A rental firm needs a four-wheel-drive robotic lawn mower for steep gardens, banks and verges, where walking behind a mower is dangerous. Its units move to a new site every few weeks. They are carried by one person, dropped onto kerbs, driven into trees, hosed clean and run by customers who have had no training. Wearing parts must come off with common hand tools. It is a premium product: a failed hire costs more than a better part.

The sites already have a boundary wire. The firm's docks stay in use: the mower backs into a sprung fork that grips two contacts from the sides, 140 mm above the ground and about 75 mm apart, and supplies 29.4 V at 8 A.

Anyone must be able to stop every motor at once without relying on software, and the blade must stop when the mower is picked up.

| Need | Target or limit |
|---|---|
| Volume | 3,000 a year |
| Lawn kept by one mower | 3,000 m² every two days |
| Running time on a charge | 2.5 h |
| Slope, in any direction | 60% |
| Uneven ground | all wheels touch with one on a 20 mm bump |
| Cutting height | adjustable, at least 30 to 60 mm |
| Size while mowing | 600 × 600 × 400 mm |
| Mass with batteries | 18.5 kg |
| Upward pull on one carrying point | 200 N |
| Upward push on the edge of the blade's guard | 100 N |
| Water | IPX5 |
| Safety | IEC 60335-2-107 |

---

**What a 60% bank asks for**

I size the drive for 21.1 kg, the mass this layout comes to, so 207 N. On 60% (31 degrees) the pull down the slope is 207 × 0.515 = 107 N. With the centre of gravity taken as 150 mm up and a 344 mm wheelbase, the uphill axle carries only 0.5 − 0.6 × 150/344 = 24% of the load on the ground. If that axle alone drove, it would need a grip of 0.6/0.24 = 2.5, which no tyre has on grass. The mower works in both directions, so both axles must drive.

Skid steering would be cheapest, but it drags the tyres sideways over turf that is also holding the mower on the bank. I steer all four wheels instead, 90 degrees each way, so it can turn on the spot or crab across a slope. Each kingpin stands over the middle of its tyre, so driving force has no lever on the steering. The price is four more motors and most of the mass problem below.

Four wheels on a rigid frame leave one in the air. Springs at each wheel would let the cutting height wander. I let the front axle rock on a pin 188 mm above the ground and screw the rear one fast. The beam meets pads after 5 mm, 72 mm from the pin, which is 4 degrees, or 26 mm between wheels on a 370 mm track.

**Wheels, kingpins and the space between them**

If the two downhill wheels do all the climbing, each needs 107 × 0.085/2 = 4.5 N m. A 42 mm brushless planetary gearmotor, 150:1, gives 6 N m at 42 rpm, or 0.37 m/s. It lies inside the knuckle on the wheel's axis, and its own bearings carry the wheel.

A worm gearmotor of 1.8 N m steers through 18 and 45 teeth: 4.5 N m before losses, about 4.3 after. The worm holds the angle without current. The tooth force is 4.3/0.0338 = 127 N, which bends the teeth of a glass-filled nylon gear 8 mm wide by 127/(8 × 1.5 × 0.4) = 26 MPa; damp, it breaks near 100.

For a wheel that hits a kerb I take 300 N at the tyre's foot. At the lower kingpin bearing, 218 mm up, the 20 mm pin with its 12 mm bore sees 300 × 218/684 mm³ = 96 MPa, comfortable for 303 stainless, which yields near 240. The bearings are less comfortable. Their centres are only 16 mm apart, so the lower one takes 300 × 234/16 = 4.4 kN, against about 5 kN static for a 6004. A wider spacing would make the axle taller. But 300 N is a guess that a drop may exceed, so before release the load must be measured and the bearings spread to suit. At the tyre's edge it also twists the steering with 300 × 0.04 = 12 N m, to which the worm can't yield: the gearbox must be proved for that or get a slipping clutch.

The tyres sweep about 92 mm round kingpins that stand 253 mm from the middle. That leaves room for one central blade of 290 mm in a guard of 151 mm radius, with about 10 mm between guard and tyre on level ground and about 5 with the axle at its stop. Packed mud will rub there; if that stops a wheel in tests, guard and blade must shrink.

**Cutting**

At 290 mm and 0.37 m/s the mower passes over 390 m² an hour. If half is overlap, a 2.5 h charge mows about 490 m². With 1.5 h of charging there are twelve cycles in two days, 5,900 m², which leaves time for rain.

Small swinging blades are gentler on stones, but there are more of them to lose between hires. I use one rigid four-pointed star of spring stainless, ground on both edges of each point and held by four M5 screws. A 160 W brushless motor turns it directly at 3,000 rpm. The motor sits in a die-cast aluminium cup that carries its heat down to the blade's draught. The cup slides on two 8 mm rods through a rubber wiper in the floor, and a Tr12 × 3 screw under the hatch moves it from 25 to 70 mm in 15 turns. The guard rides with the cup, so its skirt stays 6 mm below the cut at every height; the standard wants 3.

**Body, lifting and stopping**

The batteries and main board live in a tub and deck of glass-filled polypropylene, closed on a 5 mm cord by 18 screws no more than 73 mm apart. Over them floats an ASA shell on four rubber mounts; magnets above Hall sensors report a knock. ASA because it keeps its toughness in the sun.

The same shell reports lifting. Four springs of about 1.26 N/mm, pressed in by 9 mm, hold it down with 45 N in all. With its own 25 N, the shell is 2 mm up at about 80 N, well before 207 N of mower leaves the ground, and the blade is braked. At 5 mm it meets washers on four posts, which carry the rest of the chassis, so the rubber is stretched by no more than the springs' pull, about 70 N.

There is a handle on each side. The front one's hollow bar is the longest, at 176 mm. With 200 N in the middle and its ends free to turn, the stress is 200 × 176/4/213 mm³ = 41 MPa; ASA yields near 45. A jerk of twice the mower's weight, 414 N, makes it 86. The frame holds the ends, so the real figures are lower.

The stop button, in the hatch, presses a switch in the coil circuit of two relays in series. That cuts all nine motors without software. The switch is momentary and alone would keep them off only while it is pressed. So it must also feed a small two-pole relay on the main board, not in the model yet: one pole holds the relay itself in, the other feeds the coils of the two. A press drops it, and only the key, turned off and on, pulls it in again, by the pulse of a capacitor. A diode keeps the relay from discharging that capacitor, and a resistor to ground keeps it charged, so letting the button go gives no second pulse.

**Making it at 3,000 a year**

Shell, tub, deck, covers and rims carry bosses, ribs and seal grooves that would otherwise be separate pieces, so they are moulded. The tyre is TPU moulded over its rim. Beams (6,000 a year) and knuckles (12,000) are die-cast in A380, then machined at their bores, the beams also on their upper face. Front and rear beams are the same piece. Pins and spacers are turned; the blade and drive plates are laser-cut. Motors, bearings, seals, batteries, screen, radar and radio are bought.

**Cables, assembly and service**

One 7 mm cable with power and a CAN pair runs to each axle, whose own board drives two wheels and two steering motors. Each wheel's 3.5 mm lead drops through the hollow kingpin, and a loop above takes up the steering by bending.

Both axles are built and closed first. The cutting unit, drum, batteries and boards go into the tub from above; the axles are pinned on; the deck drops in between them. Guard, hub, blade and wheels follow, and the shell comes last.

In service, eight M6 screws under the hatch free the shell, and the radar's lead unplugs. A wheel comes off with one screw under its cap. The deck's screws form their threads in plastic, so a unit that is opened often will wear them: the tub needs metal thread inserts.

**Check against the brief**

- Lawn: to be tested with the running time; on paper it is 5,900 m² in two days.
- Running time: missed in long spells in thick grass or on steep banks, to be tested elsewhere. Two packs hold 2 × 25.9 × 5 = 259 Wh, so the average draw must stay under 104 W, and such spells will exceed that. Banks are its work, so the packs must grow by what the measured draw asks, which adds mass.
- Slope: torque met, 4.5 of 6 N m. Tipping sideways met: the uphill wheels keep 0.5 − 0.6 × 150/370 = 26% of the load. Grip of 0.6 on wet grass is to be tested. Parking is missed: there is no brake, so with the key off on a bank the mower can roll. Each wheel motor needs a spring-applied brake that holds without current, which also adds mass. The motor's cover already sweeps 89 mm round the kingpin, 13 mm from the guard, so the motor must be shorter to make room.
- Uneven ground: met, 26 mm for 20.
- Cutting height: met, 25 to 70 mm for 30 to 60.
- Size: met. It is 533 mm square and 340 high; turned wheels widen it to about 554, within 600 × 600 × 400.
- Mass: missed. Wheels 2.4, knuckles 4.8, axles 4.6, cutting unit 2.0, shell 2.5 and chassis 4.8 make 21.1 kg, 14% over. Steering every wheel costs most of that. Brakes and packs will add more. Will the firm carry that, or give up the rear steering, which saves about 2 kg and so still misses?
- Carrying point: to be tested at a steady 200 N, missed in a jerk. The whole mower on one handle is 207 N, slightly over the 200 N. A jerk can double that and leaves ASA no margin: the handles must be glass-filled nylon, stabilised against the sun and tested in their ASA shell at twice the mower's weight.
- Guard's edge: to be tested. 100 N there puts about 145 N on one of its three screws.
- IPX5: to be tested.
- Stopping every motor: met with the mower on its wheels. The button trips the switch after 1.5 + 1 = 2.5 of its 5 mm. Keeping the motors off once it is let go is missed until the hold-in relay is built in. Missed while the mower hangs from a handle. The shell is then 5 mm higher, so the button's stem starts 6.5 mm over the switch and has only 5 mm of travel. Only the lift sensors stop the motors then, through software. Switches under all four sides of the shell must open the coil circuit as any one side rises, because a pull on one handle leaves the far side down.
- Safety: skirt depth met; the rest to be tested.
- Blade stopping when picked up: sensing met by a handle, where the shell's rise brakes it at no more than about 80 of 207 N; the time to a standstill is to be tested. Missed when the mower is lifted by the tub: no sensor stops the blade then. Switches at both axles must stop the blade, but not the drive, when a wheel hangs free, or every deep hole strands the mower. Their play and springs have to be worked out so that they don't trip on a 60% bank, where the uphill axle already hangs from the tub: with its wheels it weighs 50 N square to the slope and presses on it with 42.
- Dock: met, contact faces 75 mm apart at 140 mm.
- Boundary wire: four pickups in the tub read it; range to be tested.
- Kerbs and trees: to be tested, with the bearings and steering settled as above.
- Hand tools: met for blade, wheels and batteries, with hex keys, a cross-head screwdriver and a flat one to lever off the wheel's cap. Missed for the kingpin bearings, which are pressed on: they need a sliding fit.
- Volume: the processes suit 3,000 a year. Cost: not costed.

The model that follows doesn't yet have the brakes, the larger packs, the nylon handles, the hold-in relay, the thread inserts, the bearings' sliding fit or the switches at the shell and the axles. I won't release it until they are in it, they, the stop circuit and all that is still to be tested above have passed, and the firm has answered on the mass.

design.py (build123d, millimetres) builds the pieces and their assembly, and ends with product, the parts list, where each made piece names the folder of its shop programs. Its other words: bodies: what moves as one, the first standing still; joins: how the copies of a body hold; joints: a tree, each at 0 in the pose drawn; stops: copies that meet at the end of a range; couples: gears, screws, belts and cables; followers: pushed along until they touch; rolls: how it runs on the floor; springs: their two ends; cables: drawn only; order: each copy with the way it comes from, and how far; show: about six seconds of the product at work; along: threaded on before the wire is fixed; yearly: how many are made in a year; spec: the ratings, loads, sizes and flows of such a product; drives: what moves each axis; unit: two parts of one bought reducer or screw. Part 1 of 4:

FILE: design.py
"""Four-wheel-drive, four-wheel-steered slope mower. The front faces -y; heights are from the ground."""

import math
from functools import cache

from build123d import *


# Mouldings and screws
WALL = 3
THIN = 2.5
DRAFT, PIN_DRAFT = 1, 0.6
PILOT = {2.9: 2.3, 3.5: 2.8, 4.2: 3.3}  # cored for thread-forming screws
CLEAR = {2.9: 3.2, 3: 3.4, 3.5: 3.9, 4: 4.5, 4.2: 4.6, 5: 5.5, 6: 6.6}
MAGNET_SEAT = 6.1  # for glued magnets 6 x 3
GLAND_HOLE = 12.2  # M12 x 1.5 gland, breather and key switch
TRUNK_GLAND, TRUNK_HOLE = 16, 16.2  # M16 x 1.5 glands
STUD_RING, MOTOR_RING, GEARBOX_RING = (12, 1.5), (56, 1.5), (39, 2)  # O-rings: bore, cord
SQUEEZED = 0.76  # what a groove leaves of a cord

# Stance
WIDTH = 533
TRACK = 370
WHEELBASE = 344
WHEEL_R = 85
TYRE_W = 80
STEERED = 16
STEER_RANGE = 90
CUT_LOW, CUT, CUT_HIGH = 25, 45, 70

# Shell; a "reach" is measured from the middle, square to a side
CORE = 170  # the centres of all corner radii
SHELL_FOOT, WAIST, TOP = 214, 239, 330
WAIST_REACH, FLAT_REACH, FLANGE_REACH = 251, 180, 261
SIDE_LEAN, CROWN_FALL = 9.5, 6
SHOULDER_R, CROWN_R = 16, 60
LEDGE = 318  # floor of the recess under bezel and hatch
CONSOLE_WINDOW = (114, 174, 12)
MOUNT_AT, MOUNT_SEAT, MOUNT_H = (76, 62), 295, 20  # rubber mounts
SHELL_LIFT, MOUNT_SLEEVE = 5, (6.2, 8, 23)  # lifted by a handle, the shell rises so far on a sleeve over each mount
HOLD_D, HOLD_WIRE, HOLD_FREE, HOLD_COILS = 11.5, 1, 29, 6  # the springs that hold it down until then
HOLD_FITTED = MOUNT_SLEEVE[2] - WALL
POST_AT, POST_D, POST_PLAY, POST_FOOT, POST_TAPPED = (78, 36), 12, 2.5, (20, 3), 19  # the posts that then carry the chassis
POST_TOP, LIFT_WASHER = LEDGE + SHELL_LIFT, (6.4, 25, 1.5)
POST_RIB_SPAN, POST_RIB_REACH, POST_RIB_FOOT = 22, 136, 302
BUMP_AT, LIFT_AT, SHELL_MAGNET_Z = 76, 98, 281  # magnets over the collision and lift sensors
RADAR_REACH, RADAR_SPAN, RADAR_SEAT = 134, 66, 316
TAB_W, PROBE_SPAN, PROBE_Z = 58, 10, 319

# Handles
FRONT_HANDLE, SIDE_HANDLE = (103, 52), (91, 32)  # half width, corner radius on top
HANDLE_REACH, HANDLE_FOOT, HANDLE_FOOT_R = 152, 246, 26
BAND, FRAME_DEEP, FRAME_GAP, FRAME_DRAFT = 15, 20, 0.3, 2
BAR_REACH, BAR_W, BAR_FOOT, BAR_TOP = 211, 18, 308, 322
RAMP_REACH, RAMP_Z, RAMP_SLOPE = 227, 260, 30
SILL_SCREW_REACH, SILL_SCREW_IN = 238, 31
FRAME_SEAT = 300  # under the four hidden screws

# Bumper and corner guards
BUMPER_FOOT, BEAD_TOP, BUMPER_KNEE = 193, 200, 225
NOTCH_PITCH, NOTCH_W, NOTCH_DEEP = 31, 5, 4
ARCH_R = 19
GUARD_FOOT, GUARD_FOOT_REACH = 171, 256  # over the steered tyre, with the axle at its stop
GUARD_END_TOP, GUARD_END_FOOT = 140, 163
RIM_SCREW_REACH, RIM_SCREW_ALONG, RIM_SCREW_ANGLES = 257, 93, (22, 45, 68)
POST_SEAT = SHELL_FOOT - THIN

# Bezel, hatch and stop button
BEZEL, BEZEL_R, BEZEL_TOP = 224, 42, 331
BEZEL_SCREW = (105, 34)  # reach, along
HATCH, HATCH_R, HATCH_TOP, HATCH_T, HATCH_GAP = 182, 25, 332.5, 3.5, 2.3
HATCH_FOOT = HATCH_TOP - HATCH_T
GROOVES, GROOVE_PITCH = 8, 21
HINGE_Y, HINGE_Z, HINGE_D, HINGE_L, HATCH_OPEN = 99, 326, 3, 124, 117
HINGE_EAR_X, HINGE_EAR_W, HINGE_EAR_PITCH, HINGE_EAR_R, HATCH_RIB_Y = 55, 4, 8, 3.5, (-80, -36, 36, 80)
CATCH_AT, CATCH_Z = (67, -79), 323  # magnets that keep the hatch shut; it is lifted by the button's sides
BUTTON, BUTTON_TOP, BUTTON_WALL, BUTTON_TRAVEL = (66, 48, 6), 340, 2, 5
RETAINER_TOP, RETAINER_SPAN = HATCH_FOOT - THIN - BUTTON_TRAVEL, 88
STEM_D, STEM_FOOT = 9, 314.5  # 1.5 over the switch, which it trips and doesn't bottom with the shell 1 mm high or low
SPRING_D, SPRING_WIRE, SPRING_FREE, SPRING_COILS = 16, 1.1, 24, 4
SPRING_FITTED = BUTTON_TOP - BUTTON_WALL - RETAINER_TOP

TUB_FOOT, TUB_RIM = 108, 199
TUB_FLOOR = TUB_FOOT + WALL
TUB_CORNERS = [(222, 66), (134, 66), (92, 108)]  # one quarter; the deck lifts out between the axles
BULKHEAD = TUB_CORNERS[-1][1]
TUB_CORD, CORD_OUT, RIM_OUT = 5, 2.7, 8.4
TUB_SCREWS = [(234, 0), (224, 68), (160, 78), (107, 110), (35, 120)]  # one quarter
PEG_AT = (17, TUB_SCREWS[-1][1])
KEEL_CORNERS = [(21, -238), (21, -226), (48, -185), (65, -106)]  # one side
KEEL_RADII, KEEL_WALL, KEEL_DRAFT = {0: 6, 1: 15, 2: 40, 5: 40, 6: 15, 7: 6}, 4.2, 0.6
PLATFORM, PLATFORM_Y, PLATFORM_TOP = (150, 156, 14), 12, 121
TRUNK_X, TRUNK_Z = 42, 147  # gland of the axle's cable
BATTERY, BATTERY_X, PAD_T, PAD_SQUEEZED = (135, 70, 40), 147, 3, 2
PAD = (*BATTERY[:2], 4)
STRAP_W, STRAP_T, STRAP_SEAT, STRAP_SCREW_Y, STRAP_END = 24, 1.5, 125, 46, 53
CONTACT_Z, CONTACT_WALL, CONTACT_HOLE = 140, 3.1, 6.2  # on the rear keel's two flanks, which back into the dock's sprung fork
CONTACT_D, CONTACT_H, CONTACT_CHAMFER, CONTACT_STUD = 20, 4, 2.5, 15.5
PICKUP, PICKUP_AT, PICKUP_SPAN, PICKUP_SEAT = (34, 22), (100, 53), 26, 122

# Deck
DECK_FLANGE, DECK_LOW, DECK_HIGH, CONSOLE_TOP = 3.5, 218, 275, 305
DECK_TOWER, CONSOLE, DECK_RIB = (228, 204, 35), (112, 176, 12), 8
DISPLAY_Y, DISPLAY_WINDOW, DISPLAY_GLASS, DISPLAY_HOLES, DISPLAY_SEAT = -48, (68, 44), (78, 54), (89, 49), 294
GASKET_T, GASKET_WINDOW = 1.5, (DISPLAY_WINDOW[0] + 1, DISPLAY_WINDOW[1] + 1, 3)
KEY_AT, BREATHER_AT, SHELL_GLAND_AT = (36, 36), (-36, 36), (-72, -85)
RADIO_X, RADIO_SPAN, RADIO_SEAT = 150, 56, 207
SENSOR_SPAN, SENSOR_SEAT = 24, 264
STOP_HOLE = 16.2

# Axle, in its own frame: x along the beam, +y toward the tub
PIVOT_Z, PIVOT_D = 188, 12
PIN_END, PIN_GROOVE, PIN_PLAY = 3, (9, 1.15), 0.06  # DIN 6799, 9 mm
LUG_IN, LUG_T, LUG_R = 18, 6, 12
LUG_RIB_T, LUG_RIB_TOP = 3.6, 218  # two ribs across the floor carry the lugs' ends to the walls
SEAT_IN = LUG_IN + LUG_T + 1.3  # the keel's pin seats begin outside the bushes' flanges
NOSE = KEEL_CORNERS[0][1] + WHEELBASE / 2
REAR_SEAT_END, SEAT_RELIEF = 37, 5.6
BEAM_FOOT, BEAM_TOP, BEAM_R, BEAM_FLANGE_R, BEAM_STOCK = 204, 240, 40, 43.5, 0.5
BEAM_FLOOR = BEAM_FOOT + THIN
BEARING, SEAL = (20, 42, 12), (25, 35, 7)  # 6004; DIN 3760
BEARING_SEAT, TOWER_R = 212, 25
SPACER_L = BEAM_TOP - BEARING_SEAT - 2 * BEARING[2]
LOCK_AT, LOCK_PAD, LOCK_PAD_T, LOCK_RIB = (65, 28), (22, 18, 2), 4, 20
BEAM_GLAND_X, GLAND_BOSS, COVER_BOSS = 30, 6, 9
COVER_EAR_R, COVER_FLANGE, COVER_LOW, COVER_HIGH, DOME_FROM, AXLE_CORD = 46.5, 4, 262, 286, 104, 2.5
COVER_FLOAT = 0.4  # the cover's middle holes place it; the others are slots, for its shrinkage and swell
PLATE_T, PLATE_R, PLATE_HOLE, PLATE_WINDOW = 3, 35, 37, (76, 36, 6)
STOP_R, STOP_ANGLE = 28.5, 76  # the steering stop's peg, and the screws that it meets
PLATE_SCREW_IN = (100, 28)
STEER_LEAD_AT, GROMMET = (89, -19), (9.6, 12, 15, 0.45)  # a snap bush for the steering motor's leads: bore, hole, head, barb
MODULE, GEAR_TEETH, PINION_TEETH, BACKLASH = 1.5, 45, 18, 0.12
GEAR_FOOT, GEAR_W, GEAR_HUB_D, GEAR_HUB_TOP, GEAR_LAND = 248, 8, 26, 265, (248.5, 254.5)
PINION_FOOT, PINION_W = 246.5, 10
MOTOR_IN = MODULE * (GEAR_TEETH + PINION_TEETH) / 2
STEER_HOLES = [(x, y) for x in (-35, 13) for y in (-15, 15)]
AXLE_BOARD, AXLE_BOARD_HOLES, AXLE_BOARD_Z = (160, 54), (104, 44), 246
TRUNK_WINDOW, TRUNK_WINDOW_AT = (29, 14, 2), (15.5, 0)  # the trunk and its plug come up through the board
ANGLE_BOARD, ANGLE_BOARD_IN, ANGLE_HOLE, ANGLE_BOARD_Z = (22, 62), 32, (34, 26.5), 260
BOARD_T = 1.6
ANGLE_MAGNET, ANGLE_SENSOR_R = (GEAR_HUB_D, 40, 5), 23.6
ANGLE_MAGNET_Z = ANGLE_BOARD_Z + BOARD_T + 0.4 - ANGLE_MAGNET[2] / 2  # the sensor's die lies in its middle plane
PLUG_PEG_D, PLUG_PIN_D = 3, 1.8

# Kingpin
KINGPIN_FOOT, KINGPIN_COLLAR, KINGPIN_TOP, KINGPIN_BORE = 178, 201, 268, 12
KINGPIN_FIT, GEAR_FLAT, SET_FLAT, SET_FLAT_W, SET_Z = 0.03, 8, 9, 6, 195
LEAD_NOTCH, LEAD_NOTCH_TOP = 6, 187  # the wheel's lead leaves the foot by it
WHEEL_LEAD_D, LOOP_R = 3.5, 27
CABLE_BUSH = (WHEEL_LEAD_D, KINGPIN_BORE, 7, 16)
CLIP_GROOVE = (19, 1.3)  # DIN 471, 20 mm

# Knuckle and wheel, in the wheel's frame: z outboard along the axle, y up; but for the tread
GEARBOX_D, GEARBOX_FACE, GEARBOX_PILOT, GEARBOX_PCD, GEARMOTOR_L = 42, 8, 25, 35, 90
KNUCKLE_BACK, KNUCKLE_WEB, KNUCKLE_FLANGE, KNUCKLE_R = -62, -44, 4, 27
GEARBOX_SEAT, SEAT_DRAFT = 42.3, 1.5
ARM_HALF, ARM_FOOT, ARM_TOP, KINGPIN_BOSS_R = 18, 89, 106, 16.5
KNUCKLE_EARS, KNUCKLE_LUG = [(21, -21), (30, 20), (26, 62)], (0, 110.5)  # the cover's screws: one side, and the top
CAP_T, CAP_RIB_X, CAP_RIB_H, KNUCKLE_CORD = 3.5, 9, 5, 2
HEX_AF, HEX_FROM, DISC_Z = 14, 16, 28
RIM_R, TREAD_R, TYRE_SHOULDER_R = 76, 80.5, 78.5
SPOKES, RIM_KEYS = 8, 12
KNOBS, KNOB_ROWS, KNOB_BASE, KNOB_FLANK = 24, 5, (14, 15), 30
ROW_PITCH = 15.5
HUB_CAP_D, HUB_CAP_SEAT, CAP_NOSE = 40, 39, (0.7, 1.5)  # a nose stands so far in, and is so high

# Cutting unit, heights from the cutting edge for what rides with the blade, from the ground for the rest
BLADE_R, BLADE_T, BEVEL = 145, 2, 20
BLADE_TIP, BLADE_KNEE, BLADE_ROOT = 7, (72, 23), 19
HUB_SPIGOT, HUB_PCD, HUB_FLANGE_D, HUB_FLANGE_TOP, HUB_D, HUB_TOP = 20, 38, 50, 10, 24, 23
DRIVE_PIN, DRIVE_PIN_Z, HUB_SLOT = (3, 20, 0.6), 21, (3.2, 4)  # the pin through the spindle lies in a slot across the hub
SPINDLE_D, SPINDLE_FOOT = 10, 6
SHIELD_R, SHIELD_FOOT, SHIELD_KNEE, SHIELD_FLAT_R, SHIELD_RIB_TOP = 151, -6, 16, 70, 34  # IEC 60335-2-107 wants the skirt 3 or more under the cut
SHIELD_WINDOW_R, SHIELD_LUG, SHIELD_POST, SHIELD_WASHER = 32, 18, 9, (5.3, 15, 1)
CUP_FOOT, CUP_TOP, CUP_R, CUP_WALL, CUP_DRAFT = 25, 145, 39.2, 3.4, 0.5
BLADE_MOTOR, BLADE_MOTOR_PILOT, BLADE_MOTOR_PCD = (63, 80), 25, 48
ROD_AT, ROD_D, ROD_PLAY, ROD_CHAMFER, ROD_FOOT, SLEEVE_D = (44, 44), 8, 0.05, 0.8, 112, 16
ROD_FLOAT, ROD_END_PLAY = 0.6, 0.5
SLEEVE_FOOT = PLATFORM_TOP - CUT_LOW + 1
SCREW_Y, SCREW_D, SCREW_LEAD, SCREW_TOP = 62, 12, 3, 317  # Tr12 x 3
NUT_D, NUT_SPAN, NUT_FLANGE, NUT_BOSS = 18, 27, 4, 10
WIPER_D, WIPER_BORE, WIPER_T, WIPER_PCD, RING_BORE, RING_T = 106, 78, 2, 94, 86, 2
WIPER_TOP, WIPER_COLLAR = PLATFORM_TOP + 0.8 * WIPER_T, 5.5
DRUM_TOP = 228
ROD_TOP = DRUM_TOP - WALL
ROD_L = ROD_TOP - ROD_FOOT - ROD_END_PLAY
DRUM_CORNERS = [(60, -59), (60, 58), (24, 82)]  # one side
DRUM_SCREWS = [(side * 67, y) for side in (1, -1) for y in (-36, 36)]
MAIN_BOARD, MAIN_BOARD_Y, MAIN_BOARD_HOLES, MAIN_BOARD_Z = (148, 112), -6, (100, 72), 236
DRUM_NOTCH, DRUM_NOTCH_AT, DRUM_NOTCH_FOOT = (50, 20, 4), (5, -56), 213  # for the blade motor's leads and its warm air
KNOB_D, KNOB_FOOT, KNOB_TOP, KNOB_FLUTES = 40, 307, 320, 12

# Bought units
STEER_BOX, STEER_END, STEER_MOTOR, STEER_SHAFT, STEER_OUT, STEER_FLAT_L, STEER_DEEP = (58, 40, 33), 18, (31.5, 52), 8, 15, 12, 6
WHEEL_LEAD_Z, WHEEL_SEAL_Z, WHEEL_TAPPED = -57, -2.5, 14
BLADE_LEAD_R, HALL_LEAD_R, BLADE_TAPPED = 24, 17.5, 12
MOUNT_D, MOUNT_PLATE, MOUNT_DEEP = 20, 2, 6
SWITCH_DEPTH, SWITCH_TABS, SWITCH_TRAVEL = 33, (-4, 0, 4), 6
KEY_DEPTH, KEY_TABS = 24, (-2.5, 2.5)
RADAR, RADIO, EAR_T = (54, 14, 24), (40, 46, 12), 2
DISPLAY_PCB, DISPLAY_LEAD_X = (95, 55), 30
BATTERY_LEAD_X = 106
GLANDS, GLAND_THREAD = {12: (15, 16.7, 22, 6.5), 16: (19, 21.3, 25, 10)}, 8  # thread: across flats, cap, height, bore
GLAND_SEAL, GLAND_RING, GLAND_RING_SQUEEZED, GLAND_NUT = 15, (TRUNK_GLAND, 19, 1.2), 1, (TRUNK_GLAND, 22, 5)
TRUNK_D, CHARGE_LEAD_D, CHARGE_LEAD_X = 7, 2.8, 2.2
BEND, TIGHT_BEND = 3.6, 3.1  # a cable's radius, in its diameters

UP = (Align.CENTER, Align.CENTER, Align.MIN)
DOWN = (Align.CENTER, Align.CENTER, Align.MAX)
QUARTERS = [Rot(0, 0, 90 * k) for k in range(4)]
ENDS = [Rot(0, 0, 0), Rot(0, 0, 180)]


def tan(degrees):
    return math.tan(math.radians(degrees))


def polar(radius, degrees, centre=(0, 0)):
    return centre[0] + radius * math.cos(math.radians(degrees)), centre[1] + radius * math.sin(math.radians(degrees))


def circle_of(diameter, count, start=0):
    return [polar(diameter / 2, start + 360 * k / count) for k in range(count)]


def mirrored(*points):
    """The points in all four quarters."""
    return list(dict.fromkeys((sx * x, sy * y) for x, y in points for sx in (1, -1) for sy in (1, -1)))


def pair(x, y):
    return [(x, y), (-x, y)]


def grid(spans, y=0):
    return [(px, py + y) for px, py in mirrored((spans[0] / 2, spans[1] / 2))]


def turned(points, places):
    return [tuple((place * Pos(*point)).position)[:2] for place in places for point in points]


# Outlines


def rounded(width, length, radius, at=(0, 0)):
    with BuildSketch() as outline:
        with Locations(at):
            RectangleRounded(width, length, radius)
    return outline.sketch


def polygon(points, radii=0):
    """A polygon with one radius at all corners, or {corner: radius}."""
    area = sum(a[0] * b[1] - a[1] * b[0] for a, b in zip(points, [*points[1:], points[0]]))
    with BuildSketch() as outline:
        Polygon(*(points if area > 0 else points[::-1]), align=None)
        if isinstance(radii, dict):
            for corner, radius in radii.items():
                fillet(outline.vertices().sort_by_distance((*points[corner], 0))[0], radius)
        elif radii:
            fillet(outline.vertices(), radii)
    return outline.sketch


def grown(sketch, amount):
    with BuildSketch() as outline:
        add(sketch)
        if amount:
            offset(amount=amount)
    return outline.sketch


def with_ears(sketch, points, diameter):
    with BuildSketch() as outline:
        add(sketch)
        with Locations(*points):
            Circle(diameter / 2)
    return outline.sketch


def both_sides(points):
    return [*points, *((-x, y) for x, y in points[::-1])]


def gear_outline(teeth):
    """Involute teeth of 20 degrees, the first on +x."""
    pitch = MODULE * teeth / 2
    base, root, tip = pitch * math.cos(math.radians(20)), pitch - 1.25 * MODULE, pitch + MODULE
    involute = lambda r: math.degrees(math.tan(math.acos(base / r)) - math.acos(base / r))
    half = lambda r: 90 / teeth - math.degrees(BACKLASH / 2 / pitch) + involute(pitch) - involute(max(r, base))
    radii = [root + (tip - root) * k / 6 for k in range(7)]
    with BuildSketch() as outline:
        with BuildLine():
            for k in range(teeth):
                at, step = 360 * k / teeth, 360 / teeth
                Spline(*[polar(r, at - half(r)) for r in radii])
                RadiusArc(polar(tip, at - half(tip)), polar(tip, at + half(tip)), -tip)
                Spline(*[polar(r, at + half(r)) for r in radii[::-1]])
                RadiusArc(polar(root, at + half(root)), polar(root, at + step - half(root)), -root)
        make_face()
    return outline.sketch


def flatted(diameter, flat):
    """A round with a flat on +x, so far from the axis."""
    with BuildSketch() as outline:
        Circle(diameter / 2)
        with Locations((flat, 0)):
            Rectangle(diameter, diameter, align=(Align.MIN, Align.CENTER), mode=Mode.SUBTRACT)
    return outline.sketch


# Solids and features that many pieces share


def drafted(outline, wide, narrow, draft=DRAFT, edge=0):
    """The outline at the height wide, tapering to the height narrow, where its edge is rounded."""
    with BuildPart() as block:
        extrude(outline, amount=abs(narrow - wide), taper=draft)
        if edge:
            fillet(block.edges().group_by(Axis.Z)[-1], edge)
        if narrow < wide:
            mirror(about=Plane.XY, mode=Mode.REPLACE)
    return block.part.moved(Pos(0, 0, wide))


def turning(points, radii=0):
    """A section of (radius, height) revolved about z."""
    with BuildPart() as body:
        with BuildSketch(Plane.XZ):
            add(polygon(points, radii))
        revolve(axis=Axis.Z)
    return body.part


def bosses(points, diameter, wide, narrow, draft=DRAFT, mode=Mode.ADD):
    """Round bosses, or cored pockets, of that diameter at the height narrow."""
    height = abs(narrow - wide)
    radii = (diameter / 2 + height * tan(draft), diameter / 2)
    with Locations(*[(x, y, min(wide, narrow)) for x, y in points]):
        Cone(*(radii if narrow > wide else radii[::-1]), height, align=UP, mode=mode)


def rounds(points, diameter, start, end, mode=Mode.ADD):
    with Locations(*[(x, y, min(start, end)) for x, y in points]):
        Cylinder(diameter / 2, abs(end - start), align=UP, mode=mode)


def holes(points, diameter, start, end):
    rounds(points, diameter, start, end, Mode.SUBTRACT)


def cored(points, diameter, mouth, end):
    """Holes with draft, of that diameter at their mouth."""
    bosses(points, diameter - 2 * abs(end - mouth) * tan(PIN_DRAFT), mouth, end, PIN_DRAFT, Mode.SUBTRACT)


def drilled(points, diameter, start, end):
    """Blind holes that end in a drill's point of 140 degrees."""
    point = math.copysign(diameter / 2 / tan(70), end - start)
    with Locations(*points):
        add(turning([(0, start), (diameter / 2, start), (diameter / 2, end), (0, end + point)]), mode=Mode.SUBTRACT)


def cross_hole(at, along, diameter, depth, mode=Mode.SUBTRACT):
    with Locations(Plane(at, z_dir=along)):
        Cylinder(diameter / 2, depth, align=UP, mode=mode)


def rib(start, end, thickness, wide, narrow, draft=0.5):
    """A straight rib of that thickness at the height wide."""
    run = Vector(*end) - Vector(*start)
    with BuildSketch() as outline:
        with Locations((Vector(*start) + Vector(*end)) / 2):
            Rectangle(run.length, thickness, rotation=math.degrees(math.atan2(run.Y, run.X)))
    return drafted(outline.sketch, wide, narrow, draft)


def groove(line, cord, mouth, way):
    """The groove for a round cord on that outline, which it squeezes by a quarter."""
    floor = mouth + way * SQUEEZED * cord
    with BuildPart() as cut:
        add(drafted(grown(line, 0.66 * cord), mouth, floor))
        add(drafted(grown(line, -0.62 * cord), floor, mouth), mode=Mode.SUBTRACT)
    return cut.part


def ring_grooves(points, ring, mouth, way):
    """Grooves for an O-ring that seals on a face."""
    with BuildSketch() as line:
        Circle(sum(ring) / 2)
    with Locations(*points):
        add(groove(line.sketch, ring[1], mouth, way), mode=Mode.SUBTRACT)


def squared(section):
    """A section of (reach, height), from CORE outward, run along four sides and round four corners."""
    with BuildPart() as quarter:
        extrude(Plane.XZ.offset(CORE) * section, amount=2 * CORE, dir=(0, 1, 0))
        revolve(Plane.XZ.offset(-CORE) * section, Axis((CORE, CORE, 0), (0, 0, 1)), 90)
    box = section.bounding_box()
    with BuildPart() as whole:
        with Locations(*QUARTERS):
            add(quarter.part)
        if box.min.X < CORE + 1:
            with Locations((0, 0, box.min.Y)):
                Box(2 * CORE, 2 * CORE, round(box.size.Y, 4), align=UP)
    return whole.part


# The shell and what it carries


@cache
def skin(inset=0, foot=SHELL_FOOT - 4):
    """The shell's outer form, or a form so far inside it."""
    side = lambda z: WAIST_REACH - inset / math.cos(math.radians(SIDE_LEAN)) - (z - WAIST) * tan(SIDE_LEAN)
    flat = FLAT_REACH - inset * tan(CROWN_FALL / 2)
    shoulder = (TOP - inset - (side(0) - flat) * tan(CROWN_FALL)) / (1 - tan(SIDE_LEAN) * tan(CROWN_FALL))
    points = [(CORE, foot), (side(WAIST) + (WAIST - foot) * tan(DRAFT), foot), (side(WAIST), WAIST), (side(shoulder), shoulder), (flat, TOP - inset), (CORE, TOP - inset)]
    radius = SHOULDER_R - inset if inset < FRAME_DEEP else FRAME_DEEP + 2 * WALL - inset
    return squared(polygon(points, {3: radius, 4: CROWN_R - inset}))


@cache
def handle_well(handle, inset):
    """The room of a handle at the front, so far inside its frame's edge."""
    half, radius = handle
    length = 200
    outline = rounded(2 * (half + 1 - inset), length - 2 * inset, radius - inset, (0, -HANDLE_REACH - length / 2))
    return drafted(outline, TOP + 5, HANDLE_FOOT + inset, FRAME_DRAFT, HANDLE_FOOT_R - inset)


def tab(inset):
    """The white tab behind the front handle."""
    return drafted(rounded(TAB_W + 2 - 2 * inset, 60, 2, (0, -HANDLE_REACH)), RAMP_Z + 30, TOP - THIN - 0.8 - inset, FRAME_DRAFT)


@cache
def handle_cut(handle, under):
    """The frame's rebate and the finger scoop, so far under the shell's face."""
    ramp = Plane((0, -RAMP_REACH, RAMP_Z), (1, 0, 0), (0, -tan(RAMP_SLOPE), 1)).offset(-under)
    with BuildPart() as scoop:
        add(handle_well(handle, BAND - under))
        split(bisect_by=ramp)
    with BuildPart() as cut:
        add(handle_well(handle, -FRAME_GAP - under))
        add(skin(FRAME_DEEP + under), mode=Mode.SUBTRACT)
        if handle == FRONT_HANDLE:
            add(tab(under), mode=Mode.SUBTRACT)
        add(scoop.part)
    return cut.part


HANDLES = list(zip(QUARTERS, [FRONT_HANDLE] + 3 * [SIDE_HANDLE]))


def frame_screws(handle):
    return pair(handle[0] - 6.5, -BAR_REACH + 3) + pair(TAB_W / 2 + 12, -HANDLE_REACH - 6.5)


def sill_screws(handle):
    return pair(handle[0] - SILL_SCREW_IN, -SILL_SCREW_REACH)


FRAME_SCREWS = [p for place, handle in HANDLES for p in turned(frame_screws(handle), [place])]
SILL_SCREWS = [p for place, handle in HANDLES for p in turned(sill_screws(handle), [place])]
SILL = HANDLE_FOOT + BAND
GUARD_SCREWS = [polar(RIM_SCREW_REACH - CORE, angle, (CORE, CORE)) for angle in RIM_SCREW_ANGLES]
BUMPER_SCREWS = turned(pair(RIM_SCREW_ALONG, RIM_SCREW_REACH), QUARTERS)
RIM_SCREWS = BUMPER_SCREWS + turned(GUARD_SCREWS, QUARTERS)
BEZEL_SCREWS = turned(pair(BEZEL_SCREW[1], BEZEL_SCREW[0]), QUARTERS)
MOUNTS, POSTS = mirrored(MOUNT_AT), mirrored(POST_AT)
POST_RIBS = mirrored(*[(POST_AT[0], POST_AT[1] + side * POST_RIB_SPAN / 2) for side in (1, -1)])
BUMP_SENSORS, LIFT_SENSORS = pair(BUMP_AT, 0), pair(LIFT_AT, 0)
RADAR_SCREWS = pair(RADAR_SPAN / 2, -RADAR_REACH)
TAB_FACE = HANDLE_REACH + BAND + (TOP + 5 - PROBE_Z) * tan(FRAME_DRAFT)
PROBES = [Location(Plane((x, -TAB_FACE, PROBE_Z), (1, 0, 0), (0, -1, tan(FRAME_DRAFT)))) for x in (PROBE_SPAN / 2, -PROBE_SPAN / 2)]


def recess(under):
    size = BEZEL + 2 * (FRAME_GAP + under)
    return drafted(rounded(size, size, BEZEL_R + FRAME_GAP + under), TOP + 1, LEDGE - under)


@cache
def shell_body(under, foot):
    """The shell as a solid, so far under its face."""
    with BuildPart() as body:
        add(skin(under, foot))
        for place, handle in HANDLES:
            with Locations(place):
                add(handle_cut(handle, under), mode=Mode.SUBTRACT)
        add(recess(under), mode=Mode.SUBTRACT)
        bosses(MOUNTS, 15 + 2 * under, LEDGE + 1, MOUNT_SEAT + WALL - under, mode=Mode.SUBTRACT)
    return body.part


def shell_moulding():
    with BuildPart() as ribs:  # they take the chassis's weight from the posts' washers to the shell's top
        for x, y in POST_RIBS:
            add(rib((math.copysign(CONSOLE_WINDOW[0] / 2 + 2, x), y), (math.copysign(POST_RIB_REACH, x), y), 2.6, TOP - 1, POST_RIB_FOOT))
        add(recess(1), mode=Mode.SUBTRACT)
    with BuildPart() as shell:
        add(shell_body(0, SHELL_FOOT))
        size = 2 * FLANGE_REACH
        add(drafted(rounded(size, size, FLANGE_REACH - CORE), SHELL_FOOT, SHELL_FOOT + WALL))  # takes the bumper
        add(shell_body(WALL, SHELL_FOOT - 4), mode=Mode.SUBTRACT)
        add(drafted(rounded(*CONSOLE_WINDOW), LEDGE + 1, LEDGE - WALL - 1), mode=Mode.SUBTRACT)
        for x, y in mirrored((MOUNT_AT[0] + 9, MOUNT_AT[1])):  # ribs from the mounts to the recess's wall
            add(rib((x, y), (math.copysign(BEZEL / 2 + 2, x), y), 2, LEDGE - 1, LEDGE - 12))
        add(ribs.part)
        holes(POSTS, POST_D + 2 * POST_PLAY, LEDGE - WALL, LEDGE)
        bosses(FRAME_SCREWS, 8, TOP - FRAME_DEEP - 4.8, FRAME_SEAT)
        bosses([p for p in FRAME_SCREWS if max(map(abs, p)) < CORE], 8.4, TOP - FRAME_DEEP - 1, FRAME_SEAT)
        holes(FRAME_SCREWS, CLEAR[3.5], FRAME_SEAT, TOP - FRAME_DEEP + 1)
        bosses(SILL_SCREWS, 7.5, HANDLE_FOOT - 1, SILL - THIN)
        holes(SILL_SCREWS, PILOT[3.5], HANDLE_FOOT, SILL)
        bosses(RADAR_SCREWS, 6.5, TOP - 1, RADAR_SEAT)
        holes(RADAR_SCREWS, PILOT[2.9], RADAR_SEAT, TOP - WALL)
        bosses(BUMP_SENSORS + LIFT_SENSORS, 10, LEDGE - 1, SHELL_MAGNET_Z, 0.5)
        bosses(BUMP_SENSORS + LIFT_SENSORS, 5, LEDGE + 1, SHELL_MAGNET_Z + 5.5, 0.5, Mode.SUBTRACT)
        holes(BUMP_SENSORS + LIFT_SENSORS, MAGNET_SEAT, SHELL_MAGNET_Z, SHELL_MAGNET_Z + 3)
        for x, y in pair(HINGE_L / 2 + 1.6, HINGE_Y):  # they shut the hinge rod in
            add(rib((x, y - 2.5), (x, y + 4), 2, LEDGE - 1, HINGE_Z + 2))
        bosses(pair(*CATCH_AT), 9.5, LEDGE - 1, CATCH_Z)
        holes(pair(*CATCH_AT), MAGNET_SEAT, CATCH_Z - 3.2, CATCH_Z)
        holes(RIM_SCREWS, CLEAR[2.9], SHELL_FOOT, SHELL_FOOT + WALL)
        holes(BEZEL_SCREWS, CLEAR[3.5], LEDGE - WALL, LEDGE)
        holes(MOUNTS, MOUNT_SLEEVE[1] + 0.3, MOUNT_SEAT, MOUNT_SEAT + WALL)
    return shell.part


def make_shell():
    with BuildPart() as shell:
        add(shell_moulding())
        with Locations(*PROBES):
            Cylinder(CLEAR[3] / 2, 4 * WALL, mode=Mode.SUBTRACT)
    return shell.part


def make_shell_spring():
    with BuildPart() as spring:
        Cylinder(HOLD_D / 2, HOLD_FITTED, align=UP)
        holes([(0, 0)], HOLD_D - 2 * HOLD_WIRE, 0, HOLD_FITTED)
    return spring.part


POST_L = POST_TOP - DECK_HIGH
POST_SECTION = [(POST_FOOT[0] / 2, 0), (POST_FOOT[0] / 2, POST_FOOT[1]), (POST_D / 2, POST_FOOT[1]), (POST_D / 2, POST_L - 0.5), (POST_D / 2 - 0.5, POST_L)]


def make_lift_post():
    with BuildPart() as post:
        add(turning([(0, 0), *POST_SECTION, (0, POST_L)]))
        drilled([(0, 0)], 6, 0, POST_TAPPED)
        drilled([(0, 0)], 6, POST_L, POST_L - POST_TAPPED)
    return post.part


def grip_bar(handle, inset, beyond=12):
    length = 2 * (handle[0] - BAND + beyond)
    return drafted(rounded(length, BAR_W - 2 * inset, 5.5 - inset, (0, -BAR_REACH)), BAR_FOOT - inset, BAR_TOP - inset, FRAME_DRAFT, 4 - inset)


def handle_frame(handle):
    with BuildPart() as opening:  # the hand's room, which the bar crosses
        add(handle_well(handle, BAND))
        add(grip_bar(handle, 0), mode=Mode.SUBTRACT)
    with BuildPart() as behind:
        add(skin(THIN))
        add(handle_well(handle, BAND - THIN), mode=Mode.SUBTRACT)
        bosses(frame_screws(handle), 6.4, TOP, FRAME_SEAT, PIN_DRAFT, Mode.SUBTRACT)
    with BuildPart() as frame:
        add(skin())
        add(handle_well(handle, 0), mode=Mode.INTERSECT)
        add(skin(FRAME_DEEP), mode=Mode.SUBTRACT)
        add(behind.part, mode=Mode.SUBTRACT)
        add(opening.part, mode=Mode.SUBTRACT)
        add(grip_bar(handle, THIN, -0.5), mode=Mode.SUBTRACT)
        if handle == FRONT_HANDLE:
            add(tab(-0.6), mode=Mode.SUBTRACT)
        cored(frame_screws(handle)[:2], PILOT[3.5] + 0.2, FRAME_SEAT, TOP - 5.5)
        cored(frame_screws(handle)[2:], PILOT[3.5] + 0.2, FRAME_SEAT, TOP - THIN)
        holes(sill_screws(handle), CLEAR[3.5], SILL - THIN, SILL)
    return frame.part


def make_front_handle():
    return handle_frame(FRONT_HANDLE)


def make_side_handle():
    return handle_frame(SIDE_HANDLE)


LIP_REACH = WAIST_REACH + 0.6


@cache
def bumper_form(inset):
    """The bumper as a solid, so far under its face."""
    reach, foot, top = WIDTH / 2, BUMPER_FOOT - inset, WAIST - inset
    bead = [(reach - 0.2, BEAD_TOP - 1), (reach - 1.2, BEAD_TOP)] if not inset else []
    points = [(CORE, foot), (reach - 1.1 * inset, foot), *bead, (reach - 2 - inset, BUMPER_KNEE - 0.4 * inset), (LIP_REACH + 3 - 0.5 * inset, top), (CORE, top)]
    return squared(polygon(points, {len(points) - 3: 16 - inset}))


def notch_places():
    side = [Location((NOTCH_PITCH * (k - 5.5), -CORE, 0)) for k in range(12)]
    corner = [Location((CORE, -CORE, 0), (0, 0, 22.5 * (k + 0.5))) for k in range(4)]
    return [quarter * place * Pos(0, CORE - LIP_REACH) for quarter in QUARTERS for place in side + corner]


def make_bumper():
    with BuildPart() as lugs:
        for x, y in RIM_SCREWS:
            outward = Vector(math.copysign(max(abs(x) - CORE, 0), x), math.copysign(max(abs(y) - CORE, 0), y))
            with Locations(Location((x, y, 0), (0, 0, math.degrees(math.atan2(outward.Y, outward.X))))):
                add(rib((1.5, 0), (7, 0), 2.2, WAIST, SHELL_FOOT + WALL))
        bosses(RIM_SCREWS, 5.8, WAIST, SHELL_FOOT + WALL, PIN_DRAFT)
        add(bumper_form(1), mode=Mode.INTERSECT)
    with BuildPart() as bumper:
        add(bumper_form(0))
        add(bumper_form(WALL), mode=Mode.SUBTRACT)
        add(lugs.part)
        add(drafted(rounded(2 * LIP_REACH, 2 * LIP_REACH, LIP_REACH - CORE), WAIST - NOTCH_DEEP, WAIST + 1), mode=Mode.SUBTRACT)
        with Locations(*notch_places()):
            add(drafted(rounded(NOTCH_W, 2 * NOTCH_DEEP, 1.5), WAIST - 10, WAIST + 1), mode=Mode.SUBTRACT)
        for end in ENDS:  # arches in front of the axles' pivot pins
            with Locations(end):
                cross_hole((0, -LIP_REACH, BUMPER_FOOT - 1), (0, -1, 0), 2 * ARCH_R, 20)
        cored(RIM_SCREWS, PILOT[2.9] + 0.1, SHELL_FOOT + WALL, WAIST - 5)
    return bumper.part


@cache
def guard_form(inset):
    """The ring that the corner guards are cut from, as a solid, so far under its face."""
    top, foot = BUMPER_FOOT + inset, GUARD_FOOT - inset
    points = [(CORE, foot), (GUARD_FOOT_REACH - 1.6 * inset, foot), (WIDTH / 2 - 3.5 - inset, BUMPER_FOOT - 10), (WIDTH / 2 - 1.5 - 0.8 * inset, top), (CORE, top)]
    return squared(polygon(points, {2: 20 - inset}))


def guard_sector(ring):
    """One corner of the ring, between the guard's slanted ends."""
    slope = (GUARD_END_FOOT - GUARD_END_TOP) / (BUMPER_FOOT - GUARD_FOOT)
    with BuildPart() as sector:
        add(ring)
        split(bisect_by=Plane((GUARD_END_TOP, 0, BUMPER_FOOT), z_dir=(1, 0, slope)))
        split(bisect_by=Plane((0, GUARD_END_TOP, BUMPER_FOOT), z_dir=(0, 1, slope)))
    return sector.part


def make_corner_guard():
    with BuildPart() as roots:
        bosses(GUARD_SCREWS, 9.6, GUARD_FOOT, SHELL_FOOT, 0.5)
        add(guard_form(0), mode=Mode.INTERSECT)
    with BuildPart() as guard:
        add(guard_sector(guard_form(0)))
        add(guard_form(WALL), mode=Mode.SUBTRACT)
        add(roots.part)
        bosses(GUARD_SCREWS, 9.6, BUMPER_FOOT, SHELL_FOOT, 0.5)
        bosses(GUARD_SCREWS, 6.2, GUARD_FOOT - 1, POST_SEAT, 0.5, Mode.SUBTRACT)
        holes(GUARD_SCREWS, CLEAR[2.9], POST_SEAT, SHELL_FOOT)
    return guard.part


def hatch_opening(more):
    size = HATCH + 2 * (HATCH_GAP + more)
    return rounded(size, size, HATCH_R + HATCH_GAP + more)


HINGE_EARS = pair(HINGE_EAR_X, HINGE_Y) + pair(HINGE_EAR_X - HINGE_EAR_PITCH, HINGE_Y)


def hinge_notches():
    with BuildPart() as notches:
        for x, y in HINGE_EARS:
            add(drafted(rounded(HINGE_EAR_W + 1, 18, 0.6, (x, y - 2)), BEZEL_TOP + 1, LEDGE - 1, 0.5))
    return notches.part


def bezel_moulding():
    with BuildPart() as bezel:
        add(drafted(rounded(BEZEL, BEZEL, BEZEL_R), BEZEL_TOP - THIN, BEZEL_TOP, edge=1))
        add(drafted(hatch_opening(THIN), BEZEL_TOP - 1, LEDGE))
        for at in pair(HINGE_EAR_X - HINGE_EAR_PITCH / 2, HINGE_Y - 0.5):  # forks that carry the hinge rod
            add(drafted(rounded(HINGE_EAR_PITCH + HINGE_EAR_W + 7, 9, 1, at), BEZEL_TOP - 1, HINGE_Z - HINGE_EAR_R))
        add(hinge_notches(), mode=Mode.SUBTRACT)
        add(drafted(hatch_opening(-0.02), BEZEL_TOP + 1, LEDGE - 1), mode=Mode.SUBTRACT)
        bosses(BEZEL_SCREWS, 7, BEZEL_TOP - 1, LEDGE)
        cored(BEZEL_SCREWS, PILOT[3.5] + 0.1, LEDGE, BEZEL_TOP - 2)
    return bezel.part


def make_bezel():
    with BuildPart() as bezel:
        add(bezel_moulding())
        cross_hole((-HINGE_L / 2, HINGE_Y, HINGE_Z), (1, 0, 0), HINGE_D + 0.2, HINGE_L)
    return bezel.part


def button_window():
    return drafted(grown(rounded(*BUTTON), 0.4), HATCH_FOOT - 1, HATCH_TOP + 1)


def hatch_moulding():
    with BuildPart() as hatch:
        add(drafted(rounded(HATCH, HATCH, HATCH_R), HATCH_FOOT, HATCH_TOP, edge=2.5))
        for k in range(GROOVES):
            y = GROOVE_PITCH * (k - (GROOVES - 1) / 2)
            add(rib((-HATCH / 2 + 6, y), (HATCH / 2 - 6, y), 2.4, HATCH_TOP + 0.1, HATCH_TOP - 0.6, 20), mode=Mode.SUBTRACT)
        for x, y in pair(HINGE_EAR_X, HINGE_Y):
            add(rib((x, HATCH_RIB_Y[0] - 1), (x, HATCH_RIB_Y[-1] + 1), 2, HATCH_FOOT + 1, HATCH_FOOT - 5))
        for x, y in HINGE_EARS:
            add(rib((x, HATCH_RIB_Y[-1] - 3), (x, y + HINGE_EAR_R), HINGE_EAR_W, HINGE_Z + HINGE_EAR_R, HINGE_Z - HINGE_EAR_R))
        for y in HATCH_RIB_Y:
            add(rib((-HINGE_EAR_X, y), (HINGE_EAR_X, y), 2, HATCH_FOOT + 1, HATCH_FOOT - 4))
        bosses(pair(*CATCH_AT), 9.5, HATCH_FOOT + 1, CATCH_Z)
        holes(pair(*CATCH_AT), MAGNET_SEAT, CATCH_Z, CATCH_Z + 3.2)
        holes(pair(*CATCH_AT), 4, CATCH_Z, HATCH_FOOT)
        bosses(pair(RETAINER_SPAN / 2, 0), 6.5, HATCH_FOOT + 1, RETAINER_TOP)
        holes(pair(RETAINER_SPAN / 2, 0), PILOT[2.9], RETAINER_TOP, HATCH_TOP - 1.3)
        add(button_window(), mode=Mode.SUBTRACT)
    return hatch.part


def make_hatch():
    with BuildPart() as hatch:
        add(hatch_moulding())
        cross_hole((-HINGE_L / 2, HINGE_Y, HINGE_Z), (1, 0, 0), HINGE_D + 0.2, HINGE_L)
    return hatch.part


def make_hinge_rod():
    with BuildPart() as rod:
        Cylinder(HINGE_D / 2, HINGE_L, align=UP)
        chamfer(rod.edges().filter_by(GeomType.CIRCLE), 0.5)
    return rod.part


def button_cap(inset):
    return drafted(grown(rounded(*BUTTON), -inset), HATCH_FOOT - THIN, BUTTON_TOP - inset, edge=3 - inset)


def make_stop_button():
    with BuildPart() as button:
        add(button_cap(0))
        add(drafted(grown(rounded(*BUTTON), 3), HATCH_FOOT - THIN, HATCH_FOOT))  # keeps it under the hatch
        add(button_cap(BUTTON_WALL), mode=Mode.SUBTRACT)
        bosses([(0, 0)], STEM_D - 0.5, BUTTON_TOP - 1, STEM_FOOT, 0.5)
        bosses([(0, 0)], STEM_D - 4, STEM_FOOT, BUTTON_TOP - BUTTON_WALL, 0.5, Mode.SUBTRACT)
    return button.part


def make_button_retainer():
    with BuildPart() as retainer:
        add(drafted(rounded(RETAINER_SPAN + 12, 26, 8), RETAINER_TOP, RETAINER_TOP - THIN))
        for y in (-10, 10):
            add(rib((-RETAINER_SPAN / 2, y), (RETAINER_SPAN / 2, y), 1.8, RETAINER_TOP - 1, RETAINER_TOP - 7))
        bosses([(0, 0)], STEM_D + 4, RETAINER_TOP - 1, RETAINER_TOP - 5)  # guides the stem
        bosses([(0, 0)], SPRING_D - 2 * SPRING_WIRE - 0.6, RETAINER_TOP - 1, RETAINER_TOP + 2)  # centres the spring
        holes([(0, 0)], STEM_D + 0.3, RETAINER_TOP - 5, RETAINER_TOP + 2)
        holes(pair(RETAINER_SPAN / 2, 0), CLEAR[2.9], RETAINER_TOP - THIN, RETAINER_TOP)
    return retainer.part


def make_button_spring():
    with BuildPart() as spring:
        Cylinder(SPRING_D / 2, SPRING_FITTED, align=UP)
        holes([(0, 0)], SPRING_D - 2 * SPRING_WIRE, 0, SPRING_FITTED)
    return spring.part


# The chassis

DECK_SCREWS = mirrored(*TUB_SCREWS)
PEGS = turned([PEG_AT], ENDS)
WIPER_SCREWS = circle_of(WIPER_PCD, 6)
RODS = pair(*ROD_AT)
STRAP_SCREWS = mirrored((BATTERY_X, STRAP_SCREW_Y))
PICKUPS = mirrored(PICKUP_AT)
PICKUP_SCREWS = [(x + dx, y) for x, y in PICKUPS for dx in (PICKUP_SPAN / 2, -PICKUP_SPAN / 2)]
AXLES = [end * Pos(0, -WHEELBASE / 2) for end in ENDS]
LOCKS = turned(pair(*LOCK_AT), AXLES)
BULKHEAD_FACE = Location(Plane((0, -BULKHEAD + (TUB_RIM - TRUNK_Z) * tan(DRAFT), TRUNK_Z), (1, 0, 0), (0, -1, -tan(DRAFT))))
TRUNK_GLANDS, CHARGE_GLAND = [end * BULKHEAD_FACE * Pos(TRUNK_X, 0) for end in ENDS], ENDS[1] * BULKHEAD_FACE
TUB_GLANDS = [*TRUNK_GLANDS, CHARGE_GLAND]
SEAT_MOUTH, SEAT_L = Location(Plane((0, NOSE - 1 - WHEELBASE / 2, PIVOT_Z), (1, 0, 0), (0, 1, 0))), REAR_SEAT_END - NOSE + 2


def flank(side):
    """The middle of a slanted flank of the rear keel, with z into it and x downward."""
    start, end = (Vector(side * x, -y) for x, y in KEEL_CORNERS[1:3])
    inward = (end - start).normalized().cross(Vector(0, 0, side))
    at = (start + end) / 2 + inward * (TUB_RIM - CONTACT_Z) * tan(KEEL_DRAFT) + Vector(0, 0, CONTACT_Z)
    return Location(Plane(at, inward * tan(KEEL_DRAFT) - Vector(0, 0, 1), inward + Vector(0, 0, tan(KEEL_DRAFT))))


CONTACTS = [flank(1), flank(-1)]


def rod_sockets(diameter, start, end):
    """One guide rod stands in a round hole and the other in a slot, where it takes the cup's own pitch."""
    with BuildSketch() as sockets:
        with Locations(RODS[0]):
            Circle(diameter / 2)
        with Locations(RODS[1]):
            SlotCenterToCenter(2 * ROD_FLOAT, diameter)
    extrude(Pos(0, 0, start) * sockets.sketch, amount=end - start, mode=Mode.SUBTRACT)


@cache
def tub_outline(more=0):
    right = [(x, -y) for x, y in TUB_CORNERS[::-1]] + TUB_CORNERS
    return grown(polygon(both_sides(right), 22), more)


def rim_outline():
    return with_ears(tub_outline(RIM_OUT), DECK_SCREWS + PEGS, 10)


def platform(inset):
    return drafted(grown(rounded(*PLATFORM, (0, PLATFORM_Y)), -inset), TUB_FOOT - 1, PLATFORM_TOP - inset, 2, 4 - inset)


@cache
def tub_body(inset):
    """The tub as a solid, so far under its outer face."""
    with BuildPart() as body:
        add(drafted(tub_outline(-inset), TUB_RIM, TUB_FOOT + inset, edge=8 - inset))
        add(platform(WALL - inset), mode=Mode.SUBTRACT)
    return body.part


@cache
def keel():
    """An inverted channel at the front, with two seats for the pivot pin and two pads that stop the axle."""
    axle = -WHEELBASE / 2
    outline = polygon(both_sides(KEEL_CORNERS), KEEL_RADII)
    inner = grown(polygon(both_sides([*KEEL_CORNERS[:-1], (KEEL_CORNERS[-1][0] + 4.3, KEEL_CORNERS[-1][1] + 20)]), KEEL_RADII), -KEEL_WALL + 0.95)
    with BuildPart() as body:
        add(drafted(outline, TUB_RIM, TUB_FOOT, KEEL_DRAFT))
        add(drafted(inner, TUB_FOOT - 1, TUB_RIM - WALL, KEEL_DRAFT), mode=Mode.SUBTRACT)
        add(rib((-KEEL_CORNERS[2][0] - 6, axle + 31), (KEEL_CORNERS[2][0] + 6, axle + 31), WALL, TUB_RIM - 1, PIVOT_Z - 20))
        for start, end in ((NOSE + 1, -SEAT_IN), (SEAT_IN, REAR_SEAT_END)):
            with BuildSketch(Plane.XZ.offset(-axle - end)):
                with Locations((0, PIVOT_Z)):
                    Circle(PIVOT_D / 2 + 3.5)
                Polygon((-9.5, PIVOT_Z), (9.5, PIVOT_Z), (9.8, TUB_RIM - 1), (-9.8, TUB_RIM - 1), align=None)
            extrude(amount=end - start)
            for x in (SEAT_RELIEF, -SEAT_RELIEF):  # keeps the seat's wall even
                add(drafted(rounded(4.4, end - start - 4, 1.5, (x, axle + (start + end) / 2)), TUB_RIM, PIVOT_Z + 7.4, 12), mode=Mode.SUBTRACT)
        for side in (1, -1):
            add(drafted(rounded(*LOCK_PAD, (side * (LOCK_AT[0] - 4), axle + LOCK_AT[1])), TUB_RIM, TUB_RIM - LOCK_PAD_T))
            for y in (-7, 7):  # a rib on either side of the screw's head
                add(rib((side * (LOCK_AT[0] - 10.5 + 0.2 * y), axle + LOCK_AT[1] + y), (side * (LOCK_AT[0] + 5), axle + LOCK_AT[1] + y), THIN, TUB_RIM - 1, TUB_RIM - LOCK_RIB))
        add(drafted(rounded(2 * LUG_R + 6, 2 * SEAT_IN, 1, (0, axle)), TUB_RIM, TUB_RIM - WALL - 1, 0), mode=Mode.SUBTRACT)  # for the lugs
        add(drafted(rounded(BEAM_GLAND_X + 14, 28, 12, (BEAM_GLAND_X / 2 + 7, axle)), TUB_RIM, TUB_RIM - WALL - 1, 0), mode=Mode.SUBTRACT)  # for the gland
        add(drafted(rounded(2 * LUG_R, 3, 1, (0, axle + REAR_SEAT_END + 1.5)), TUB_RIM, TUB_RIM - WALL - 1, 0), mode=Mode.SUBTRACT)  # for the pin's clip
        with Locations(SEAT_MOUTH):
            cored([(0, 0)], PIVOT_D - 0.4, 0, SEAT_L)
    return body.part

def tub_moulding():
    under = PLATFORM_TOP - 1
    with BuildPart() as tub:
        add(tub_body(0))
        add(drafted(rim_outline(), TUB_RIM, TUB_RIM - WALL))
        add(drafted(tub_outline(RIM_OUT - 0.3), TUB_RIM - 1, TUB_RIM - 6.8))  # under the cord's groove
        bosses(DECK_SCREWS, 8.5, TUB_RIM - 1, TUB_RIM - 15)
        with Locations(*ENDS):
            add(keel())
        add(tub_body(WALL), mode=Mode.SUBTRACT)
        add(groove(tub_outline(CORD_OUT), TUB_CORD, TUB_RIM, -1), mode=Mode.SUBTRACT)
        holes(DECK_SCREWS, PILOT[4.2], TUB_RIM - 15, TUB_RIM)
        holes(PEGS, 5.2, TUB_RIM - WALL, TUB_RIM)
        holes(LOCKS, CLEAR[5], TUB_RIM - LOCK_PAD_T, TUB_RIM)
        # the cutting unit's platform
        bosses(WIPER_SCREWS, 7, under, TUB_FOOT)
        bosses(WIPER_SCREWS, WIPER_COLLAR, under, WIPER_TOP)  # the ring is screwed down onto these
        bosses(DRUM_SCREWS, 8.4, under, TUB_FOOT)
        bosses(RODS + [(0, SCREW_Y)], ROD_D + 5.5, under, ROD_FOOT - WALL)
        holes([(0, 0)], RING_BORE - 2, PLATFORM_TOP - WALL, PLATFORM_TOP)
        holes(WIPER_SCREWS, PILOT[3.5], TUB_FOOT + 2, WIPER_TOP)
        holes(DRUM_SCREWS, PILOT[4.2], TUB_FOOT + 2, PLATFORM_TOP)
        holes([(0, SCREW_Y)], FOOT_BUSH[1], ROD_FOOT, PLATFORM_TOP)
        rod_sockets(ROD_D, ROD_FOOT, PLATFORM_TOP)
        # battery cradles and pickups
        bosses(STRAP_SCREWS, 8.4, TUB_FLOOR - 1, STRAP_SEAT)
        for x, y in mirrored((BATTERY_X, BATTERY[1] / 2 + 1.4)):
            add(rib((x - 58, y), (x + 58, y), 2, TUB_FLOOR - 1, TUB_FLOOR + 9))
        for x, y in mirrored(*[(BATTERY_X + end * (BATTERY[0] / 2 + 2.8), 20) for end in (1, -1)]):
            add(rib((x - 2.6, y), (x + 2.6, y), 2, TUB_FLOOR - 1, TUB_FLOOR + 9))
        holes(STRAP_SCREWS, PILOT[4.2], TUB_FLOOR, STRAP_SEAT)
        bosses(PICKUP_SCREWS, 6, TUB_FLOOR - 1, PICKUP_SEAT)
        holes(PICKUP_SCREWS, PILOT[2.9], TUB_FLOOR, PICKUP_SEAT)
    return tub.part


def make_tub():
    with BuildPart() as tub:
        add(tub_moulding())
        with Locations(*TUB_GLANDS):
            Cylinder(TRUNK_HOLE / 2, 3 * WALL, mode=Mode.SUBTRACT)
        with Locations(*CONTACTS):
            Cylinder(CONTACT_HOLE / 2, 3 * WALL, mode=Mode.SUBTRACT)
        with Locations(*[end * SEAT_MOUTH for end in ENDS]):
            holes([(0, 0)], PIVOT_D, 0, SEAT_L)
    return tub.part


DISPLAY_SCREWS = grid(DISPLAY_HOLES, DISPLAY_Y)
RADIO_SCREWS = [(RADIO_X, RADIO_SPAN / 2), (RADIO_X, -RADIO_SPAN / 2)]
BUMP_SCREWS, LIFT_SCREWS = mirrored((BUMP_AT, SENSOR_SPAN / 2)), mirrored((LIFT_AT, SENSOR_SPAN / 2))
SCREW_SEAL = (8, 22, 7)


@cache
def deck_body(inset):
    """The deck as a solid, so far under its outer face."""
    with BuildPart() as body:
        add(drafted(tub_outline(-inset), TUB_RIM, DECK_LOW - inset, edge=5 - inset))
        add(drafted(grown(rounded(*DECK_TOWER), -inset), TUB_RIM + 5, DECK_HIGH - inset, 1.5, 5 - inset))
        add(drafted(grown(rounded(*CONSOLE), -inset), DECK_HIGH - 10, CONSOLE_TOP - inset, 1.5, 4 - inset))
    return body.part


def make_deck():
    with BuildPart() as deck:
        add(deck_body(0))
        add(drafted(rim_outline(), TUB_RIM, TUB_RIM + DECK_FLANGE))
        add(deck_body(WALL), mode=Mode.SUBTRACT)
        bosses(PEGS, 4.6, TUB_RIM + 1, TUB_RIM - WALL, 3)
        holes(DECK_SCREWS, CLEAR[4.2], TUB_RIM, TUB_RIM + DECK_FLANGE)
        bosses(RADIO_SCREWS, 6, DECK_LOW - 1, RADIO_SEAT)
        holes(RADIO_SCREWS, PILOT[2.9], RADIO_SEAT, DECK_LOW - 2)
        bosses(BUMP_SCREWS + LIFT_SCREWS, 6, DECK_HIGH - 1, SENSOR_SEAT)
        holes(BUMP_SCREWS + LIFT_SCREWS, PILOT[2.9], SENSOR_SEAT, DECK_HIGH - 2)
        for x, y in POST_RIBS:
            add(rib((math.copysign(CONSOLE[0] / 2 - 2, x), y), (math.copysign(DECK_TOWER[0] / 2 - 4, x), y), 2.2, DECK_HIGH - 2, DECK_HIGH - WALL - DECK_RIB))
        holes(MOUNTS + POSTS, CLEAR[6], DECK_HIGH - WALL, DECK_HIGH)
        ring_grooves(MOUNTS + POSTS, STUD_RING, DECK_HIGH, -1)
        holes([SHELL_GLAND_AT], GLAND_HOLE, DECK_HIGH - WALL, DECK_HIGH)
        glass = rounded(DISPLAY_GLASS[0] + 0.4, DISPLAY_GLASS[1] + 0.4, 0.5, (0, DISPLAY_Y))
        add(drafted(grown(glass, 2.5), CONSOLE_TOP - 1, CONSOLE_TOP - 2 * WALL))  # frames the glass and its gasket
        add(drafted(glass, CONSOLE_TOP - 2 * WALL, CONSOLE_TOP - WALL), mode=Mode.SUBTRACT)
        bosses(DISPLAY_SCREWS, 6, CONSOLE_TOP - 1, DISPLAY_SEAT)
        holes(DISPLAY_SCREWS, PILOT[2.9], DISPLAY_SEAT, CONSOLE_TOP - 2)
        add(drafted(rounded(*DISPLAY_WINDOW, 3, (0, DISPLAY_Y)), CONSOLE_TOP - WALL, CONSOLE_TOP), mode=Mode.SUBTRACT)
        bosses([(0, SCREW_Y)], SCREW_SEAL[1] + 5, CONSOLE_TOP - 1, CONSOLE_TOP - SCREW_SEAL[2] - WALL)
        holes([(0, SCREW_Y)], SCREW_SEAL[1], CONSOLE_TOP - SCREW_SEAL[2] - 0.3, CONSOLE_TOP)
        holes([(0, SCREW_Y)], SCREW_SEAL[0] + 2, CONSOLE_TOP - 15, CONSOLE_TOP)
        holes([(0, 0)], STOP_HOLE, CONSOLE_TOP - WALL, CONSOLE_TOP)
        holes([KEY_AT, BREATHER_AT], GLAND_HOLE, CONSOLE_TOP - WALL, CONSOLE_TOP)
        add(rib((0, SCREW_Y - KNOB_D / 2 - 1), (0, SCREW_Y - KNOB_D / 2 - 6), 1.2, CONSOLE_TOP + 0.1, CONSOLE_TOP - 0.4, 10), mode=Mode.SUBTRACT)  # the knob's ticks are read by it
    return deck.part


def make_display_gasket():
    with BuildPart() as gasket:
        with BuildSketch():
            RectangleRounded(*DISPLAY_GLASS, 4)
            RectangleRounded(*GASKET_WINDOW, mode=Mode.SUBTRACT)
        extrude(amount=GASKET_T)
    return gasket.part


def make_battery_pad():
    with BuildPart() as pad:
        with BuildSketch():
            RectangleRounded(*PAD)
        extrude(amount=PAD_T)
    return pad.part


STRAP_HALF = BATTERY[1] / 2 + STRAP_T  # inside the legs
STRAP_RISE = TUB_FLOOR + PAD_SQUEEZED + BATTERY[2] - STRAP_SEAT


def make_battery_strap():
    t, half, rise = STRAP_T, STRAP_HALF, STRAP_RISE
    side = [(STRAP_END, 0), (half, 0), (half, rise), (0, rise), (0, rise + t), (half + t, rise + t), (half + t, t), (STRAP_END, t)]
    with BuildPart() as strap:
        with BuildSketch(Plane.YZ):
            add(polygon(side, {1: 2 * t, 2: t, 5: 2 * t, 6: t}))
            mirror(about=Plane.YZ)
        extrude(amount=STRAP_W / 2, both=True)
        holes([(0, STRAP_SCREW_Y), (0, -STRAP_SCREW_Y)], CLEAR[4.2], 0, t)
    return strap.part
